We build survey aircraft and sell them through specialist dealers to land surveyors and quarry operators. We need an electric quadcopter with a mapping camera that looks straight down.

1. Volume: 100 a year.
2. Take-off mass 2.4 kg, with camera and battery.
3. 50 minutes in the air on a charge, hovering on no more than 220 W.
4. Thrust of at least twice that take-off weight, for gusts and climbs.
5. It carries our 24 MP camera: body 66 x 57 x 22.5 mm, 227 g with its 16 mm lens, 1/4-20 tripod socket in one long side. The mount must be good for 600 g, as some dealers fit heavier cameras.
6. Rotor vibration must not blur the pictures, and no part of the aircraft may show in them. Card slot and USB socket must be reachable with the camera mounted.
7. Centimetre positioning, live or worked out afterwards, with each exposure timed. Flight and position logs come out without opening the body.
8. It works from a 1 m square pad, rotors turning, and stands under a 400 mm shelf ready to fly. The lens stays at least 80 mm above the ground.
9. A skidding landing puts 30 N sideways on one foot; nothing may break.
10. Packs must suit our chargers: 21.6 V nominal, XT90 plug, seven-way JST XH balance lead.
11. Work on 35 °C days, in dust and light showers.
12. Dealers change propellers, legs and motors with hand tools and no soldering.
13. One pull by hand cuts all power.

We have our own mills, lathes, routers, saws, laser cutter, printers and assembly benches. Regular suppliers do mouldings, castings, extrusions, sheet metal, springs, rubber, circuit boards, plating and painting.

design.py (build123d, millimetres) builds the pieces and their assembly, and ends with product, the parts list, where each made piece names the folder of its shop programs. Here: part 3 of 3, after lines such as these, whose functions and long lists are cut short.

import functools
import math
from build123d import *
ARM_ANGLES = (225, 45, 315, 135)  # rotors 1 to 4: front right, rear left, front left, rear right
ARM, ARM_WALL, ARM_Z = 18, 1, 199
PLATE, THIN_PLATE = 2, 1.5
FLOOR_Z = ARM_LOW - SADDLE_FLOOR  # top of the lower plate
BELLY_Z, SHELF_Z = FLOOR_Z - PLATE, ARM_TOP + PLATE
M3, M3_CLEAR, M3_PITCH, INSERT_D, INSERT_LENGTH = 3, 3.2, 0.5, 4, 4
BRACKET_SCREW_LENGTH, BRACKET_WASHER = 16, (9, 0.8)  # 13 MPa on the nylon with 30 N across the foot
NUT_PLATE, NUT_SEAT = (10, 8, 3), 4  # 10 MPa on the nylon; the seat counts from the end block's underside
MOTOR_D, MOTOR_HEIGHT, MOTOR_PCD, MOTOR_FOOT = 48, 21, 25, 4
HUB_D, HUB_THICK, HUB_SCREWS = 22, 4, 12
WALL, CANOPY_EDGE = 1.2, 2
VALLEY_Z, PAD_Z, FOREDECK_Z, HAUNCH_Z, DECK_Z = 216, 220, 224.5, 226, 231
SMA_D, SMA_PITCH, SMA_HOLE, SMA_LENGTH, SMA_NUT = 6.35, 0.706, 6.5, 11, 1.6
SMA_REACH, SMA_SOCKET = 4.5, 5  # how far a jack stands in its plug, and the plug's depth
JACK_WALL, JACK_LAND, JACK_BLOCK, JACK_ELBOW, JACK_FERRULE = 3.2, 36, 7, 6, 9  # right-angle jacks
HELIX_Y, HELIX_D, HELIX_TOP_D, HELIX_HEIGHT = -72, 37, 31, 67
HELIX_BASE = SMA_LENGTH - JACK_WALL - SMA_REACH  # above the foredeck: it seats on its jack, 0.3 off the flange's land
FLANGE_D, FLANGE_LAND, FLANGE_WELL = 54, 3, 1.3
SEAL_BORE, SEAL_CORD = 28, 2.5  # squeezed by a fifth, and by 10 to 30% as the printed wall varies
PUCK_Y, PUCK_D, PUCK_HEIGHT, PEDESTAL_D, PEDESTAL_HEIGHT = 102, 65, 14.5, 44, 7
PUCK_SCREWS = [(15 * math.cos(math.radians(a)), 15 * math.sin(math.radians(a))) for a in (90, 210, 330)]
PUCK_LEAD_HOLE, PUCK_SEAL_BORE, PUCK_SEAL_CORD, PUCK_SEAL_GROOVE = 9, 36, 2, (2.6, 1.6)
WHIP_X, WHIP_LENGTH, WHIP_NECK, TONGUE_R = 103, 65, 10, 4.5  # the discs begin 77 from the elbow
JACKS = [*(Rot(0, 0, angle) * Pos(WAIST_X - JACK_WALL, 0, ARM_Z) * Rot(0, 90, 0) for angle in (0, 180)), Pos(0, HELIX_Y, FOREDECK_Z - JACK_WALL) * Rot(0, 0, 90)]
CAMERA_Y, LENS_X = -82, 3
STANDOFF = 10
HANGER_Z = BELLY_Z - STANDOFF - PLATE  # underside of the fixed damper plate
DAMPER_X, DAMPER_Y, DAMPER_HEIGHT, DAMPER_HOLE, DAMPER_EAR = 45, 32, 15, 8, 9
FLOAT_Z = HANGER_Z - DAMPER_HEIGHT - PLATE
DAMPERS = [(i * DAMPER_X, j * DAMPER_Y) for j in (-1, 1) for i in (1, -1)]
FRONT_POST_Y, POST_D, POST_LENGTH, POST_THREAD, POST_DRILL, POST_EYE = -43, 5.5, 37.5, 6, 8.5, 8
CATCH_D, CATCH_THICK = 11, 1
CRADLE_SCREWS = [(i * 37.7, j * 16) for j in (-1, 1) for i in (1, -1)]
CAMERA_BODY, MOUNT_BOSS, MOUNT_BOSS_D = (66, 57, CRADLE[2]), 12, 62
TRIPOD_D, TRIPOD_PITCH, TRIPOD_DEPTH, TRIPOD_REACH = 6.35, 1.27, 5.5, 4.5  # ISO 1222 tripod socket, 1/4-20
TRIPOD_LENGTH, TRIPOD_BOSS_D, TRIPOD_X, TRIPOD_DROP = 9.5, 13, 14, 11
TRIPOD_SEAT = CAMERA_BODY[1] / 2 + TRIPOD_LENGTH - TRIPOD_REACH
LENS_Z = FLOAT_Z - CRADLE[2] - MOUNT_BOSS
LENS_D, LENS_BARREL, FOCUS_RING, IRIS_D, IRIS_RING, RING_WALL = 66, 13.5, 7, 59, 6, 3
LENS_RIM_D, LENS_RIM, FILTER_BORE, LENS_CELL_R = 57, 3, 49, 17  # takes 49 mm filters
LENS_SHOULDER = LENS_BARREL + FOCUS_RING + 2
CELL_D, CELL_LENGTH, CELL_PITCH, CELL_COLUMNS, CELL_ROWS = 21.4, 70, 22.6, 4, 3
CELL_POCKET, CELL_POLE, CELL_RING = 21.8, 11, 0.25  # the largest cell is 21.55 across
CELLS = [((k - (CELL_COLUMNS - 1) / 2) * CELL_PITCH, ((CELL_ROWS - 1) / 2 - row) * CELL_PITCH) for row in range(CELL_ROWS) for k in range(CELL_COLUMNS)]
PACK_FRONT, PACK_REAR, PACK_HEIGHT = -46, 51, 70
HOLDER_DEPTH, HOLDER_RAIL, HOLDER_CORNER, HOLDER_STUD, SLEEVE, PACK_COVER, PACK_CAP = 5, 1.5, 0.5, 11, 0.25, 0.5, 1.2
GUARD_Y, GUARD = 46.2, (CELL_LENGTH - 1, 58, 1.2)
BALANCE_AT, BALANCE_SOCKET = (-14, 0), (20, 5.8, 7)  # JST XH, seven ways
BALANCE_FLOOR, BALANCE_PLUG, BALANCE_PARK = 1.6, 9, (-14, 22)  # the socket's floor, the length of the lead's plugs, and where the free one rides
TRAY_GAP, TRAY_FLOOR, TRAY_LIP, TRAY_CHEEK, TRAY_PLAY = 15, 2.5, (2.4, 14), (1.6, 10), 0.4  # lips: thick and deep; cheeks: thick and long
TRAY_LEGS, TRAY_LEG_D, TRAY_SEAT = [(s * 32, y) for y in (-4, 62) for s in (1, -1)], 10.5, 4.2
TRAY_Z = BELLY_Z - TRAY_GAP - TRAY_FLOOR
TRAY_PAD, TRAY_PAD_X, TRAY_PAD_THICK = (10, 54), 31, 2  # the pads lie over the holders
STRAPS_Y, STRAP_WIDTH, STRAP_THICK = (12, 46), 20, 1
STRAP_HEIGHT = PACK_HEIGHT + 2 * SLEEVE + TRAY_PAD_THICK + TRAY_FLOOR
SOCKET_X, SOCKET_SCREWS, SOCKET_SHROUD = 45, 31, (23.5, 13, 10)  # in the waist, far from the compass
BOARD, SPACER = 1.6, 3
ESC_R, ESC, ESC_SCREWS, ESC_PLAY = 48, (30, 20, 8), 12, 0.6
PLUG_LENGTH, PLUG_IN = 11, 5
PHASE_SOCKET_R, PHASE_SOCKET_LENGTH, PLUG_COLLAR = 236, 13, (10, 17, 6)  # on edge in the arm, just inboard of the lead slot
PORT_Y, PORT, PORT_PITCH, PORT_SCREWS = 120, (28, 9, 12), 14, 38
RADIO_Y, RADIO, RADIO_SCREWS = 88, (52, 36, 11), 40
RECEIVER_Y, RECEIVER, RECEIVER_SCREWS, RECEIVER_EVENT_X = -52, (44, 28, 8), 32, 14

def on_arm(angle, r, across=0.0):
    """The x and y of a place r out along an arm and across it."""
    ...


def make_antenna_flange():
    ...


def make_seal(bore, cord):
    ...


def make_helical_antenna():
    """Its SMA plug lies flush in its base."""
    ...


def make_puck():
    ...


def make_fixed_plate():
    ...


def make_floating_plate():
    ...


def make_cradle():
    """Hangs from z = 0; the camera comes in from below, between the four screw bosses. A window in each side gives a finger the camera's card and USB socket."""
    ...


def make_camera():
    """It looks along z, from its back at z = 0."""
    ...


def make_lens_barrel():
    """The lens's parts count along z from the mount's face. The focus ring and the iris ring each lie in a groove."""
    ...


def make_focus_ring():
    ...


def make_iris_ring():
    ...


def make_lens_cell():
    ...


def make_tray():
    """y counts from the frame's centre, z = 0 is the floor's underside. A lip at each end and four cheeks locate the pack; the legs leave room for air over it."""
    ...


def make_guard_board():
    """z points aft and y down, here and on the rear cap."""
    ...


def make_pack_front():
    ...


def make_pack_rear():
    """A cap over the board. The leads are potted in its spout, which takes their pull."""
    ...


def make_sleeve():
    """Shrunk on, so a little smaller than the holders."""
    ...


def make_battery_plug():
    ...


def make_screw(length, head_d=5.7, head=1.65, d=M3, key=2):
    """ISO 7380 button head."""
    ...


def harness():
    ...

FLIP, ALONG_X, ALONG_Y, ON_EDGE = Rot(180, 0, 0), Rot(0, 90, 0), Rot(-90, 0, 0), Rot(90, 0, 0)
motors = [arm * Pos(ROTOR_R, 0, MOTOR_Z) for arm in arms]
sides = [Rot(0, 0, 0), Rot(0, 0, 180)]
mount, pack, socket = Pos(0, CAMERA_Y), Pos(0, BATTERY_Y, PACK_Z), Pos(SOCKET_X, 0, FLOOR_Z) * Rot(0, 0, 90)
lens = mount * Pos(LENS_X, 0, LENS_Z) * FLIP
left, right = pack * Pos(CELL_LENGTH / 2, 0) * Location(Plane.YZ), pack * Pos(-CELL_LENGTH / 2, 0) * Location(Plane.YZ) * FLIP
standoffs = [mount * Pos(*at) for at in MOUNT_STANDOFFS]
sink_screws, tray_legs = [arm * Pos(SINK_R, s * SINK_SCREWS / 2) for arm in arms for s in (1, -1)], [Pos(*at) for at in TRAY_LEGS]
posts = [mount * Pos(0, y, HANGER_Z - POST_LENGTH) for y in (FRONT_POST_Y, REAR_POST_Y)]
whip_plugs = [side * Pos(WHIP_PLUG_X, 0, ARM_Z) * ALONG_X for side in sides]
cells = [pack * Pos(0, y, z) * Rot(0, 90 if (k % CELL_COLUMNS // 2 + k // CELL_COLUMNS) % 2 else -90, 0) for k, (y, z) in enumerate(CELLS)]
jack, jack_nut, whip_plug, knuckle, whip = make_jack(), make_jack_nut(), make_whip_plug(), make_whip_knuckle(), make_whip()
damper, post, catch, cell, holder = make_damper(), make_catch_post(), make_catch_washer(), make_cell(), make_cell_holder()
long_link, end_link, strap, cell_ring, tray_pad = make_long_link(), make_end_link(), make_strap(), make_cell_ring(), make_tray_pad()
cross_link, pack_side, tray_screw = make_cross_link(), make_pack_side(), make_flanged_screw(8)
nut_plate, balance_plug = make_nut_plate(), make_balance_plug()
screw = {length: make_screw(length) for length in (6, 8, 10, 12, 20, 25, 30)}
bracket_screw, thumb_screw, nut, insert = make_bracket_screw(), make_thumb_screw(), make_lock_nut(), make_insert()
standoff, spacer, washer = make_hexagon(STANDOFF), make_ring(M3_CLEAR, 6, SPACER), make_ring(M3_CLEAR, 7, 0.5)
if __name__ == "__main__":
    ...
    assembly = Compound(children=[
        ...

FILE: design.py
        Pos(0, PUCK_Y, DECK_Z + PEDESTAL_HEIGHT - PUCK_SEAL_GROOVE[1] / 2) * make_seal(PUCK_SEAL_BORE, PUCK_SEAL_CORD),  # Puck seal-1
        Pos(0, PUCK_Y, DECK_Z + PEDESTAL_HEIGHT) * make_puck(),  # Navigation puck-1
        *[Pos(x, PUCK_Y + y, DECK_Z - WALL) * FLIP * screw[12] for x, y in PUCK_SCREWS],  # Puck screw
        *[at * jack for at in JACKS],  # Antenna jack
        *[at * Pos(0, 0, grip) * jack_nut for at, grip in zip(JACKS, (JACK_WALL, JACK_WALL, JACK_WALL + FLANGE_WELL))],  # Jack nut
        Pos(0, HELIX_Y, FOREDECK_Z) * make_antenna_flange(),  # Antenna flange-1
        Pos(0, HELIX_Y, FOREDECK_Z + (FLANGE_WELL + HELIX_BASE) / 2) * make_seal(SEAL_BORE, SEAL_CORD),  # Antenna seal-1
        Pos(0, HELIX_Y, FOREDECK_Z + HELIX_BASE) * make_helical_antenna(),  # Helical antenna-1
        *[at * whip_plug for at in whip_plugs],  # Whip plug
        *[at * knuckle for at in whip_plugs],  # Whip knuckle
        *[side * Pos(WHIP_X, 0, ARM_Z) * whip for side in sides],  # Whip
        *[at * Pos(0, 0, BELLY_Z - STANDOFF) * standoff for at in standoffs],  # Standoff
        *[at * Pos(0, 0, FLOOR_Z) * screw[6] for at in standoffs],  # Standoff screw
        *[at * Pos(0, 0, HANGER_Z) * FLIP * screw[6] for at in standoffs],  # Hanger screw
        mount * Pos(0, 0, HANGER_Z) * make_fixed_plate(),  # Fixed plate-1
        *[mount * Pos(x, y, HANGER_Z - DAMPER_HEIGHT / 2) * damper for x, y in DAMPERS],  # Damper
        mount * Pos(0, 0, FLOAT_Z) * make_floating_plate(),  # Floating plate-1
        *[at * post for at in posts],  # Catch post
        *[at * Pos(0, 0, POST_LENGTH + PLATE) * screw[6] for at in posts],  # Post screw
        *[at * FLIP * catch for at in posts],  # Catch washer
        *[at * Pos(0, 0, -CATCH_THICK) * FLIP * screw[6] for at in posts],  # Catch screw
        mount * Pos(0, 0, FLOAT_Z) * make_cradle(),  # Cradle-1
        *[mount * Pos(x, y, FLOAT_Z) * insert for x, y in CRADLE_SCREWS],  # Cradle insert
        *[mount * Pos(x, y, FLOAT_Z + PLATE) * screw[6] for x, y in CRADLE_SCREWS],  # Cradle screw
        mount * Pos(0, 0, FLOAT_Z) * FLIP * make_camera(),  # Camera-1
        mount * Pos(TRIPOD_X, TRIPOD_SEAT, FLOAT_Z - TRIPOD_DROP) * ALONG_Y * make_screw(TRIPOD_LENGTH, 11, 3.4, TRIPOD_D, 4),  # Tripod screw-1
        lens * make_lens_barrel(),  # Lens barrel-1
        lens * Pos(0, 0, LENS_BARREL) * make_focus_ring(),  # Focus ring-1
        lens * Pos(0, 0, LENS_SHOULDER) * make_iris_ring(),  # Iris ring-1
        lens * make_lens_cell(),  # Lens cell-1
        Pos(0, 0, TRAY_Z) * make_tray(),  # Battery tray-1
        *[at * Pos(0, 0, BELLY_Z - TRAY_SEAT) * FLIP * tray_screw for at in tray_legs],  # Tray screw
        *[Pos(s * TRAY_PAD_X, sum(STRAPS_Y) / 2, TRAY_Z - TRAY_PAD_THICK) * tray_pad for s in (1, -1)],  # Tray pad
        *[at * cell for at in cells],  # Cell
        *[at * Pos(0, 0, CELL_LENGTH / 2 - CELL_RING) * cell_ring for at in cells],  # Cell ring
        *[end * holder for end in (left, right)],  # Cell holder
        *[end * Pos(*CELLS[0]) * long_link for end in (left, right)],  # Long link
        *[left * Pos(*CELLS[first]) * end_link for first in (6, 10)],  # End link
        *[end * Pos(CELLS[first][0], -CELL_PITCH / 2) * cross_link for end, first in ((left, 0), (right, 0), (right, 2))],  # Cross link
        *[end * Pos((PACK_FRONT + PACK_REAR) / 2, 0, HOLDER_RAIL) * pack_side for end in (left, right)],  # Pack side
        pack * Pos(0, GUARD_Y) * ALONG_Y * make_guard_board(),  # Protection board-1
        pack * Pos(0, PACK_FRONT - PACK_COVER) * ALONG_Y * make_pack_front(),  # Pack front-1
        pack * Pos(0, PACK_REAR) * ALONG_Y * make_pack_rear(),  # Pack rear-1
        *[pack * Pos(0, y) * ALONG_Y * Pos(*at) * balance_plug for y, at in ((GUARD_Y + GUARD[2] + BALANCE_FLOOR, BALANCE_AT), (PACK_REAR + PACK_CAP, BALANCE_PARK))],  # Balance plug
        pack * Pos(0, (PACK_FRONT + PACK_REAR) / 2) * make_sleeve(),  # Pack sleeve-1
        *[Pos(0, y, TRAY_Z + TRAY_FLOOR - STRAP_HEIGHT / 2) * strap for y in STRAPS_Y],  # Battery strap
        socket * make_battery_plug(),  # Battery plug-1
    ])

    def made(folder, material, finish, **more):
        return {"folder": folder, "material": material, "finish": finish, **more}

    def bought(name, finish, grams, **more):
        return {"bought": name, "finish": finish, "grams": grams, **more}

    def standard(name, finish="blackened steel"):
        return {"bought": name, "finish": finish}

    def thread(start, end, d=M3, pitch=M3_PITCH, male=False):
        return {"male": male, "d": d, "pitch": pitch, "from": list(start), "to": list(end)}

    def tapped(spots, z0, z1):
        return [thread((x, y, z0), (x, y, z1)) for x, y in spots]

    def pair(pitch):
        return [(pitch / 2, 0), (-pitch / 2, 0)]

    def sma(z0, z1, male=False):
        return [thread((0, 0, z0), (0, 0, z1), SMA_D, SMA_PITCH, male)]

    def names(piece, *numbers):
        return [f"{piece}-{n}" for n in numbers]

    def every(piece, count):
        return names(piece, *range(1, count + 1))

    def twins(piece, n):
        return names(piece, 2 * n - 1, 2 * n)

    def put(copies, way=None, travel=30, **more):
        return {"put": [copies] if isinstance(copies, str) else copies, **({"from": list(way), "travel": travel} if way else {}), **more}

    UP, DOWN, FOUR = (0, 0, 1), (0, 0, -1), (1, 2, 3, 4)
    LAMINATE, CARBON, NYLON, ALLOY = "phenolic laminate", "carbon laminate", "PA12", "aluminium 6061-T6"
    CARBON_LOOK, BLACK, ANODISED, FOAM = "#1d1e21 plastic", "black plastic", "black anodised", "black rubber"
    MOTOR = "brushless outrunner motor 4106, 380 rpm/V, 24 V 16 A, with two 684 bearings"
    CAMERA = "mapping camera 24 MP APS-C, 8 V 4 W, with 16 mm lens, microSD slot and USB-C"
    WHIP = "short 2.4 GHz dipole antenna, 65 mm from its elbow, with friction swivel and torque hinge, SMA"
    propellers = [*every("CCW propeller", 2), *every("CW propeller", 2)]
    camera_parts = ["Camera-1", "Lens barrel-1", "Focus ring-1", "Iris ring-1", "Lens cell-1"]

    def motor_fixed(n):
        return [f"Motor base-{n}", f"Motor stator-{n}", f"Motor winding-{n}", *twins("Bearing outer ring", n)]

    def motor_turning(n):
        return [f"Motor bell-{n}", f"Magnet ring-{n}", f"Motor shaft-{n}", f"Motor shim-{n}", f"Motor clip-{n}", *twins("Bearing inner ring", n)]

    def arm_steps(n):
        out, across = (*on_arm(ARM_ANGLES[n - 1], 1), 0), (*on_arm(ARM_ANGLES[n - 1], 0, 1), 0)
        return [
            {"group": f"end block {n}", "steps": [put(f"End block-{n}"), put(f"Block insert-{n}", DOWN, 10), put(f"Nut plate-{n}", UP, 10)]},
            {"group": f"motor {n}", "steps": [put(motor_fixed(n) + motor_turning(n)), put(f"Motor seat-{n}", DOWN, 10), put(twins("Seat screw", n), DOWN, 15)]},
            {"group": f"leg {n}", "steps": [put(f"Leg bracket-{n}"), put(f"Leg-{n}", DOWN, 40), put(f"Leg bolt-{n}", across), put(f"Leg nut-{n}", -Vector(across), 10)]},
            {"group": f"lead {n}", "steps": [put(f"Phase socket-{n}"), put(f"Plug collar-{n}", out, 15)]},
            {"group": f"controller {n}", "steps": [put(f"Heat sink-{n}"), put(f"Controller pad-{n}", UP, 10), put(f"Speed controller-{n}", UP, 10), put(twins("Controller screw", n), DOWN, 15)]},
            # The socket is drawn out of the lead slot to take the motor's plug, and both are pushed back; a motor is changed the same way.
            {"group": f"arm {n}", "steps": [
                put(f"Arm-{n}"), put(f"@lead {n}", -Vector(out), 185), put(f"Root insert-{n}", -Vector(out), 45), put(f"Arm collar-{n}", -Vector(out), 50), put(f"@end block {n}", out, 110),
                put(f"@motor {n}", UP, 20), put(f"Phase plug-{n + 4}", path=[list(Vector(out) * (PHASE_SOCKET_LENGTH + 0.4)), [0, 0, 25]]), put(f"Lead grommet-{n}", UP, 10),
                put(twins("Motor washer", n), DOWN, 10), put(twins("Motor bolt", n), DOWN), put(f"@leg {n}", DOWN, 20),
                put(f"Thumb screw-{n}", DOWN, 40), put(f"Bracket screw-{n}", DOWN, 45)]}]

    # Cells count from the front, the upper row first. Long and cross links put two parallel pairs in series; the end links bring both poles to the rear.
    welds = {"Long link-1": (1, 2, 3, 4), "Long link-2": (9, 10, 11, 12), "End link-1": (7, 8), "End link-2": (11, 12),
             "Cross link-1": (5, 6, 9, 10), "Cross link-2": (1, 2, 5, 6), "Cross link-3": (3, 4, 7, 8)}

    product = {
        "name": "Survey quadcopter with damped mapping camera",
        "yearly": 100,
        "pieces": {
            "Lower plate": made("lower_plate", LAMINATE, CARBON_LOOK),
            "Upper plate": made("upper_plate", LAMINATE, CARBON_LOOK),
            "Avionics deck": made("avionics_deck", LAMINATE, CARBON_LOOK),
            "Arm": made("arm", CARBON, CARBON_LOOK),
            "Leg": made("leg", CARBON, CARBON_LOOK),
            "Fixed plate": made("fixed_plate", LAMINATE, CARBON_LOOK),
            "Floating plate": made("floating_plate", LAMINATE, CARBON_LOOK),
            "Saddle": made("saddle", ALLOY, ANODISED),
            "Motor seat": made("motor_seat", ALLOY, ANODISED),
            "Heat sink": made("heat_sink", ALLOY, ANODISED),
            "Propeller cap": made("propeller_cap", ALLOY, ANODISED),
            "Antenna flange": made("antenna_flange", ALLOY, ANODISED),
            "Catch post": made("catch_post", ALLOY, "red anodised", threads=tapped([(0, 0)], 0, POST_THREAD) + tapped([(0, 0)], POST_LENGTH, POST_LENGTH - POST_THREAD)),
            "Catch washer": made("catch_washer", "stainless steel 304", "stainless steel"),
            "Nut plate": made("nut_plate", "stainless steel 304", "stainless steel", threads=tapped([(0, 0)], 0, NUT_PLATE[2])),
            "Root insert": made("root_insert", NYLON, BLACK),
            "End block": made("end_block", NYLON, BLACK),
            "Leg bracket": made("leg_bracket", NYLON, BLACK),
            "Canopy": made("canopy", NYLON, "#a4aeb8 paint"),
            "Plinth": made("plinth", NYLON, "#e0501a paint"),
            "Pedestal": made("pedestal", NYLON, BLACK),
            "Cradle": made("cradle", NYLON, BLACK),
            "Battery tray": made("tray", NYLON, BLACK),
            "Cell holder": made("cell_holder", NYLON, BLACK),  # the flame-retardant grade
            "Pack rear": made("pack_rear", NYLON, BLACK),
            # Gaskets and collars are soft closed-cell EPDM, the vents' filters water-repellent open-cell foam
            "Nose gasket": made("nose_gasket", "foam", FOAM),
            "Tail gasket": made("tail_gasket", "foam", FOAM),
            "Side gasket": made("side_gasket", "foam", FOAM),
            "Arm collar": made("arm_collar", "foam", FOAM),
            "Plug collar": made("plug_collar", "foam", FOAM),
            "Vent filter": made("vent_filter", "foam", FOAM),
            "Controller pad": made("controller_pad", "silicone", "grey rubber"),  # ceramic-filled, 3 W/m K
            "Pilot pad": made("pilot_pad", "foam", FOAM),
            "Tray pad": made("tray_pad", "rubber EPDM", "black rubber"),
            "Long link": made("long_link", "copper", "copper"),
            "End link": made("end_link", "copper", "copper"),
            "Cross link": made("cross_link", "copper", "copper"),
            "Pack front": made("pack_front", "PC V0", BLACK),
            "Pack side": made("pack_side", "PC V0", BLACK),
            "Power board": made("power_board", "FR4", "green plastic"),
            "Supply board": made("supply_board", "FR4", "green plastic"),
            "Motor base": bought(MOTOR, ANODISED, 9, threads=tapped([on_arm(a, MOTOR_PCD / 2) for a in (0, 90, 180, 270)], 0, MOTOR_FOOT)),
            "Motor stator": bought(MOTOR, "blackened steel", 20),
            "Motor winding": bought(MOTOR, "copper", 13),
            "Magnet ring": bought(MOTOR, "blackened steel", 16),
            "Motor bell": bought(MOTOR, ANODISED, 6, threads=tapped(pair(HUB_SCREWS), MOTOR_HEIGHT, 16.3)),
            "Motor shaft": bought(MOTOR, "steel", 2.6),
            "Motor shim": bought(MOTOR, "brass", 0.03),
            "Motor clip": bought(MOTOR, "blackened steel", 0.1),
            "Bearing outer ring": bought(MOTOR, "steel", 0.7),
            "Bearing inner ring": bought(MOTOR, "steel", 0.3),
            "CCW propeller": bought("carbon propeller 398 x 137 (15.7 x 5.4 inch), anticlockwise", "#2e3034 plastic", 21),
            "CW propeller": bought("carbon propeller 398 x 137 (15.7 x 5.4 inch), clockwise", "#2e3034 plastic", 21),
            "Speed controller": bought("brushless speed controller, 6S 25 V 30 A, with settable current limit, aluminium base, XT30 and MR30 sockets", BLACK, 11, threads=tapped(pair(ESC_SCREWS), 0, 5)),
            "Phase plug": bought("MR30 plug, three poles, 15 A, 30 A peak", "#e6b800 plastic", 1),
            "Phase socket": bought("MR30 cable socket, three poles, 15 A, 30 A peak", "#e6b800 plastic", 1.2),
            "Power plug": bought("XT30 plug, 15 A, 30 A peak", "#e6b800 plastic", 1),
            "Data port": bought("twin USB-C panel socket with two leads", BLACK, 6, threads=tapped(pair(PORT_SCREWS), 0, 4)),
            "Port cap": bought("rubber dust cap for the twin USB-C panel socket", "black rubber", 0.8, material="rubber EPDM"),
            "Flight controller": bought("flight controller with 400 Hz inertial unit, on its carrier, 5 V 3 W", "#3a3c40 plastic", 50),
            "Radio": bought("2.4 GHz control and telemetry radio, 5 V 3 W", "aluminium", 24, threads=tapped(pair(RADIO_SCREWS), 0, 5)),
            "PPK receiver": bought("RTK and PPK satellite receiver with logger, event input and USB-C, 5 V 1 W", "aluminium", 14, threads=tapped(pair(RECEIVER_SCREWS), 0, 5)),
            "Navigation puck": bought("satellite receiver and compass puck with status light, CAN, 5 V 0.5 W", BLACK, 33, threads=tapped(PUCK_SCREWS, 0, 5)),
            "Helical antenna": bought("dual-band helical satellite antenna, SMA", BLACK, 22, threads=sma(0, SMA_SOCKET)),
            "Antenna jack": bought("right-angle SMA bulkhead jack, with sealing washer", "blackened steel", 3.5, threads=sma(0, SMA_LENGTH, male=True)),
            "Jack nut": bought("SMA nut 1/4-36", "blackened steel", 0.4, threads=sma(0, SMA_NUT)),
            "Antenna seal": standard("ORING 28x2.5", "black rubber"),  # soft silicone, so that a hand screws the antenna home
            "Puck seal": standard("ORING 36x2", "black rubber"),
            "Whip plug": bought(WHIP, BLACK, 5, threads=sma(0, SMA_SOCKET)),
            "Whip knuckle": bought(WHIP, BLACK, 1),
            "Whip": bought(WHIP, BLACK, 5),
            "Camera": bought(CAMERA, BLACK, 160, threads=[thread((TRIPOD_X, -CAMERA_BODY[1] / 2, TRIPOD_DROP), (TRIPOD_X, TRIPOD_DEPTH - CAMERA_BODY[1] / 2, TRIPOD_DROP), TRIPOD_D, TRIPOD_PITCH)]),
            "Lens barrel": bought(CAMERA, "aluminium", 30, threads=[thread((0, 0, 0), (0, 0, LENS_SHOULDER), 2 * LENS_CELL_R, 0.75)]),
            "Focus ring": bought(CAMERA, "#5c6268 plastic", 7),
            "Iris ring": bought(CAMERA, BLACK, 4),
            "Lens cell": bought(CAMERA, BLACK, 26, threads=[thread((0, 0, 0), (0, 0, LENS_SHOULDER), 2 * LENS_CELL_R, 0.75, male=True)]),
            "Tripod screw": bought("button screw 1/4-20 x 3/8, with locking patch", "steel", 3.5, threads=[thread((0, 0, 0), (0, 0, -TRIPOD_LENGTH), TRIPOD_D, TRIPOD_PITCH, male=True)]),
            "Damper": bought("silicone ball damper 15 x 15, 1 N/mm, for 8 mm holes", "black rubber", 1.6, material="silicone"),
            "Grommet": bought("rubber grommet for an 8 mm hole", "black rubber", 0.3, material="rubber EPDM"),
            "Lead grommet": bought("oval rubber grommet for a 28 x 9 slot", "black rubber", 0.2, material="rubber EPDM"),
            "Cell": bought("lithium-ion cell 21700, 3.6 V 5 Ah 60 A", "#6f757b plastic", 70, material="steel"),
            "Cell ring": bought("self-adhesive insulating ring 20.4 x 12 x 0.25", "green card", 0.05, material="card"),
            "Protection board": bought("6S lithium-ion charge protection and balance board, no cut-off in discharge, with 80 A fuse, thermistor and JST XH socket", "green plastic", 14),
            "Pack sleeve": bought("PVC heat-shrink sleeve, 160 flat", BLACK, 11, material="PVC", flexible=True),
            "Battery strap": bought("hook-and-loop battery strap 20 x 400", "black fabric", 5, material="fabric"),
            "Battery socket": bought("XT90 panel socket with solder pins, 90 A", "#e6b800 plastic", 9, threads=tapped(pair(SOCKET_SCREWS), 0, SPACER)),
            "Battery plug": bought("XT90-S anti-spark plug, 90 A", "#e6b800 plastic", 8),
            "Balance plug": bought("balance lead 70 mm, with a seven-way JST XH plug at each end", "white plastic", 1.2),
            "Standoff": bought("aluminium hexagon standoff M3 x 10, tapped through", ANODISED, 0.5, threads=tapped([(0, 0)], 0, STANDOFF)),
            "Board spacer": bought("nylon spacer 3.2 x 6 x 3", "white plastic", 0.1, material="PA6"),
            "Thumb screw": bought("knurled thumb screw M3 x 8, plastic head, with locking patch", BLACK, 1.5, threads=[thread((0, 0, 0), (0, 0, -8), male=True)]),
            "Bracket screw": bought("socket cap screw M3 x 16 with captive washer 9 x 0.8", "blackened steel", 1.6, threads=[thread((0, 0, 0), (0, 0, BRACKET_WASHER[1] - BRACKET_SCREW_LENGTH), male=True)]),
            "Tray screw": bought("flanged button screw M3 x 8", "blackened steel", 0.7, threads=[thread((0, 0, 0), (0, 0, -8), male=True)]),
            "Propeller screw": standard("ISO7380 M3x10", "stainless steel"),
            "Seat screw": standard("ISO7380 M3x8"),
            "Leg bolt": standard("ISO7380 M3x20"),
            "Motor bolt": standard("ISO7380 M3x25"),
            "Root bolt": standard("ISO7380 M3x30"),
            "Motor washer": standard("ISO7089 M3"),
            "Board screw": standard("ISO7380 M3x12"),
            "Puck screw": standard("ISO7380 M3x12", "stainless steel"),  # A4, which the compass doesn't feel
            **{f"{name} screw": standard("ISO7380 M3x6") for name in ("Radio", "Receiver", "Socket", "Canopy", "Standoff", "Hanger", "Cradle", "Deck", "Sink", "Controller", "Port")},
            **{f"{name} screw": standard("ISO7380 M3x6", "stainless steel") for name in ("Post", "Catch")},
            **{f"{name} nut": standard("ISO10511 M3") for name in ("Root", "Leg", "Board")},
            **{f"{name} nut": standard("CLINCH M3", "stainless steel") for name in ("Deck", "Belly")},  # the broaching kind, for laminate
            **{f"{name} insert": standard("INSERT M3x4", "brass") for name in ("Block", "Canopy", "Cradle")},
        },
        "bodies": {
            "frame": ["Lower plate-1"],
            **{f"rotor {n}": [*motor_turning(n), propellers[n - 1], f"Propeller cap-{n}", *twins("Propeller screw", n)] for n in FOUR},
            **{f"knuckle {n}": [f"Whip knuckle-{n}"] for n in (1, 2)},
            **{f"whip {n}": [f"Whip-{n}"] for n in (1, 2)},
        },
        "joins": [
            *([f"{piece}-{n}", f"Arm-{n}", "glue"] for piece in ("Root insert", "End block") for n in FOUR),  # epoxy
            *([f"Nut plate-{n}", f"End block-{n}", "glue"] for n in FOUR),  # epoxy
            # The inserts are knurled and set with heat
            *([f"Block insert-{n}", f"End block-{n}", "press"] for n in FOUR),
            *([copy, "Canopy-1", "press"] for copy in every("Canopy insert", 6)),
            *([copy, "Cradle-1", "press"] for copy in every("Cradle insert", 4)),
            *([copy, "Upper plate-1", "press"] for copy in every("Deck nut", 4)), *([copy, "Lower plate-1", "press"] for copy in every("Belly nut", 12)),
            # Foam, the tray's pads and the insulating rings are self-adhesive.
            *([copy, "Lower plate-1", "glue"] for copy in ("Nose gasket-1", "Tail gasket-1", *every("Side gasket", 2), *every("Vent filter", 4))),
            *([f"Arm collar-{n}", f"Saddle-{n}", "glue"] for n in FOUR),
            *([f"Plug collar-{n}", f"{piece}-{n}", "press"] for piece in ("Phase socket", "Arm") for n in FOUR),
            ["Pilot pad-1", "Avionics deck-1", "glue"], ["Flight controller-1", "Pilot pad-1", "glue"],
            *([copy, "Battery tray-1", "glue"] for copy in every("Tray pad", 2)),
            *([f"Cell ring-{n}", f"Cell-{n}", "glue"] for n in range(1, len(CELLS) + 1)),
            *([copy, "Canopy-1", "glue"] for copy in ("Plinth-1", "Pedestal-1", "Antenna flange-1")),  # polyurethane sealant, on faces masked from the paint
            ["Grommet-1", "Lower plate-1", "snap"], *([f"Lead grommet-{n}", f"Arm-{n}", "snap"] for n in FOUR),
            *([copy, plate, "snap"] for copy in every("Damper", 4) for plate in ("Fixed plate-1", "Floating plate-1")),
            *([copy, holder, "glue"] for copy in (*every("Cell", 12), "Protection board-1") for holder in every("Cell holder", 2)),  # silicone, so that no vibration reaches welds or solder
            *([link, copy, "weld"] for link, numbers in welds.items() for copy in names("Cell", *numbers)),
            *([copy, "Protection board-1", "solder"] for copy in every("End link", 2)), ["Battery socket-1", "Power board-1", "solder"],
            # A bead of sealant runs round each of the pack's four covers, and round the sleeve's two mouths.
            *([cover, copy, "glue"] for cover in ("Pack front-1", "Pack rear-1") for copy in (*every("Cell holder", 2), "Pack sleeve-1")),
            *([f"Pack side-{n}", f"Cell holder-{n}", "glue"] for n in (1, 2)),
            *(["Pack sleeve-1", copy, "clamp"] for copy in every("Cell holder", 2)),  # shrunk on with hot air
            *([copy, held, "tie"] for copy in every("Battery strap", 2) for held in ("Pack sleeve-1", "Battery tray-1")),  # drawn tight through a buckle and shut by its hooks
            # Plugs hold by their sprung contacts and come out by hand
            ["Battery plug-1", "Battery socket-1", "press"], ["Port cap-1", "Data port-1", "press"],
            ["Balance plug-1", "Protection board-1", "press"], ["Balance plug-2", "Pack rear-1", "press"],
            *([f"{plug}-{n}", f"Speed controller-{n}", "press"] for plug in ("Phase plug", "Power plug") for n in FOUR),
            *([f"Phase plug-{n + 4}", f"Phase socket-{n}", "press"] for n in FOUR),
        ],
        "joints": [
            *({"name": f"rotor {n}", "type": "hinge", "on": "frame", "moves": f"rotor {n}", "at": list(motors[n - 1].position), "axis": UP} for n in FOUR),
            # A whip swivels all the way round on friction alone. However it leans, it stays 12 short of the discs.
            *({"name": f"swivel {n}", "type": "hinge", "on": "frame", "moves": f"knuckle {n}", "at": [s * WHIP_X, 0, ARM_Z], "axis": [s, 0, 0],
               "holds_by": [f"Whip plug-{n}", f"Whip knuckle-{n}"]} for n, s in ((1, 1), (2, -1))),
            *({"name": f"elbow {n}", "type": "hinge", "on": f"knuckle {n}", "moves": f"whip {n}", "at": [s * WHIP_X, 0, ARM_Z], "axis": [0, s, 0],
               "range": [0, 90], "holds_by": [f"Whip knuckle-{n}", f"Whip-{n}"]} for n, s in ((1, 1), (2, -1))),
        ],
        "stops": [*({"joint": f"elbow {n}", "at": at, "between": [f"Whip-{n}", f"Whip knuckle-{n}"]} for n in (1, 2) for at in (0, 90))],
        # Direct drive at 0.025 N m/A: 0.14 N m in hover, 0.28 at twice the weight in thrust, 0.2 at 8 A for good, 0.4 at 16 A.
        # The controllers' limit is set to 16 A, at which these propellers turn at 5,500 rpm.
        "drives": [{"joint": f"rotor {n}", "by": [f"Motor stator-{n}", f"Magnet ring-{n}"], "rated": 0.2, "peak": 0.4, "speed": 33000, "brake": False} for n in FOUR],
        "tools": [{"on": "Cradle-1", "at": [0, CAMERA_Y, LENS_Z], "payload_kg": 0.6}],
        "balances": True,
        # Rails:
        #   pack, 21.6 V (16.5 to 25.2), 10 Ah, 12 A in hover, 32 A at twice the weight in thrust, 65 A with all four motors at their limit of 16 A:
        #     cells, links, 80 A fuse, 12 AWG, XT90 (90 A, the isolator), power board, shunt (read to 88 A). Nothing switches this rail off in flight:
        #     the flight controller is set to land by itself with a tenth of the charge left, and the protection board acts only on the charger, which reaches it by the balance lead;
        #   5 V 2 A from the supply board: flight controller, and through it radio, PPK receiver and puck;
        #   8 V 0.5 A from the supply board: camera.
        # Motors 1 to 4: a 30 A speed controller each, fed by a 16 AWG pair and an XT30 plug from the power board, with a signal lead from the flight controller.
        #   Three 18 AWG phases run inside the arm, from an MR30 plug at the controller to an MR30 socket for the motor's own lead.
        #   They have no brake and no encoder: the controllers sense the induced voltage and brake electrically.
        # Pack voltage and current: power board to supply board to the flight controller's power socket, in the leads that carry the supply.
        # Shutter: flight controller, the supply board's optocoupler, the camera's lead. The flash contact comes back by that lead, and is wired straight on
        #   to the PPK receiver's event input, and to the flight controller. The supply board's eight-way lead forks: ways 1 to 4, 7 and 8 go to the
        #   flight controller's six-way power socket, flash and trigger (5 and 6) to its two auxiliary pins.
        # Puck: CAN lead; its compass alone gives the heading. Helical antenna: coaxial lead to the PPK receiver. Whips: a coaxial lead each to the radio, which has a serial lead.
        # Data: the PPK log and the flight log by the two USB sockets under the tail, the pictures by the camera's card or USB socket.
        # Stop: the transmitter's kill switch, through radio and flight controller, stops all four controllers; pulling the XT90 cuts everything.
        # Heat: each controller sheds 2 W in hover and 4.5 W in a climb through its sink, 12 K/W in the rotors' wash; the 9 W left warm the canopy's air by 15 K.
        "cables": harness(),
        "order": [
            *(step for n in FOUR for step in arm_steps(n)),
            {"group": "upper deck", "steps": [put("Upper plate-1"), put("PPK receiver-1", UP), put(every("Receiver screw", 2), DOWN), put(every("Deck nut", 4), DOWN, 10)]},
            {"group": "pilot", "steps": [put("Avionics deck-1"), put("Pilot pad-1", UP), put("Flight controller-1", UP)]},
            {"group": "canopy", "steps": [
                put("Canopy-1"), put(every("Canopy insert", 6), DOWN, 10), put("Plinth-1", UP, 10),
                put("Pedestal-1", UP, 10), put("Puck seal-1", UP, 10), put("Navigation puck-1", UP, 10), put(every("Puck screw", 3), DOWN, 60),
                put("Antenna jack-1", (-1, 0, 0), 25), put("Antenna jack-2", (1, 0, 0), 25), put("Antenna jack-3", DOWN, 50), put("Antenna flange-1", UP, 15),
                put("Jack nut-1", (1, 0, 0), 15), put("Jack nut-2", (-1, 0, 0), 15), put("Jack nut-3", UP, 15), put("Antenna seal-1", UP, 15), put("Helical antenna-1", UP, 15)]},
            {"group": "hanger", "steps": [put("Fixed plate-1"), put(every("Catch post", 2), DOWN, 10), put(every("Post screw", 2), UP, 10), put(every("Damper", 4), DOWN, 10)]},
            {"group": "payload", "steps": [
                put("Cradle-1"), put(every("Cradle insert", 4), UP, 10), put("Floating plate-1", UP, 10), put(every("Cradle screw", 4), UP, 10),
                put(camera_parts, DOWN), put("Tripod screw-1", (0, 1, 0), 15)]},
            *({"group": f"cell {n}", "steps": [put(f"Cell-{n}"), put(f"Cell ring-{n}", tuple(Plane(at).z_dir), 5)]} for n, at in enumerate(cells, 1)),
            {"group": "battery", "steps": [
                put("Cell holder-1"), *(put(f"@cell {n}", (-1, 0, 0), 15) for n in range(1, len(CELLS) + 1)), put("Protection board-1", (-1, 0, 0), 15), put("Cell holder-2", (-1, 0, 0), 15),
                put(["Long link-1", "Cross link-1", *every("End link", 2)], (1, 0, 0), 20), put(["Long link-2", *names("Cross link", 2, 3)], (-1, 0, 0), 10),
                put("Pack side-1", (1, 0, 0), 10), put("Pack side-2", (-1, 0, 0), 10),
                put("Pack front-1", (0, -1, 0), 10), put("Pack rear-1", (0, 1, 0), 10), put("Pack sleeve-1", (0, -1, 0), 110),
                put(every("Balance plug", 2), (0, 1, 0), 10)]},
            {"group": "power", "steps": [put("Power board-1"), put("Battery socket-1", DOWN, 10)]},
            put("Lower plate-1"), put(every("Belly nut", 12), UP, 10), put(every("Standoff", 4), DOWN, 10), put(every("Standoff screw", 4), UP, 10),
            put("Grommet-1", UP, 10), put(every("Vent filter", 4), UP, 10),
            put("Data port-1", UP, 15), put(every("Port screw", 2), DOWN, 15), put("Port cap-1", DOWN, 10), put("Radio-1", UP, 15), put(every("Radio screw", 2), DOWN, 15),
            put(every("Board spacer", 8), UP, 10), put("@power", UP, 20), put("Supply board-1", UP, 15), put(every("Socket screw", 2), DOWN, 15),
            put(every("Board screw", 8), UP, 20), put(every("Board nut", 8), DOWN, 15),
            *(put(f"@controller {n}", DOWN, 20) for n in FOUR), put(every("Sink screw", 8), DOWN, 15), put(every("Power plug", 4), UP, 15),
            put(["Nose gasket-1", "Tail gasket-1", *every("Side gasket", 2)], UP, 15), put(every("Saddle", 4), UP),
            *(put(f"@arm {n}", UP) for n in FOUR),
            *(put(f"Phase plug-{n}", path=[[*on_arm(ARM_ANGLES[n - 1], PLUG_IN + 1), 0], [0, 0, 30]]) for n in FOUR),
            put("@upper deck", UP), put(every("Root bolt", 8), UP, 40), put(every("Root nut", 8), DOWN, 15), put("@pilot", UP), put(every("Deck screw", 4), UP, 15),
            put("@canopy", UP, 70), put(every("Canopy screw", 6), DOWN, 20),
            *(put([f"Whip plug-{n}", f"Whip knuckle-{n}", f"Whip-{n}"], (s, 0, 0), 15) for n, s in ((1, 1), (2, -1))),
            put("@hanger", DOWN, 20), put(every("Hanger screw", 4), DOWN, 45), put("Battery tray-1", DOWN, 20), put(every("Tray screw", 4), DOWN, 40),
            put("@payload", DOWN, 40), put(every("Catch washer", 2), DOWN, 10), put(every("Catch screw", 2), DOWN, 15),
            put(every("Tray pad", 2), DOWN, 10), put("@battery", DOWN, 40), put(every("Battery strap", 2), in_place="wound"), put("Battery plug-1", DOWN, 20),
            put(propellers, UP, 15), put(every("Propeller cap", 4), UP, 10), put(every("Propeller screw", 8), UP, 15),
        ],
        "show": [
            {"move": {"elbow 1": 90, "elbow 2": 90}, "seconds": 0.6},
            {"move": {"swivel 1": 35, "swivel 2": -35}, "seconds": 0.2},
            {"move": {"elbow 1": 0, "elbow 2": 0}, "seconds": 0.5},
            {"move": {"swivel 1": 0, "swivel 2": 0}, "seconds": 0.3},
            *({"move": {f"rotor {n}": turned if n < 3 else -turned for n in FOUR}, "seconds": seconds, "steady": True} for turned, seconds in ((360, 1.2), (3240, 3.2))),
        ],
        "carries": [{"on": ["Cradle-1"], "newtons": 6}],
        "spec": {"grams": 2400, "volts": 21.6, "watts": 220, "run_hours": 0.83,
                 "loads": [{"on": f"Motor seat-{n}", "newtons": 11.8, "way": UP, "at": list(motors[n - 1].position)} for n in FOUR]},  # twice the weight in thrust
    }
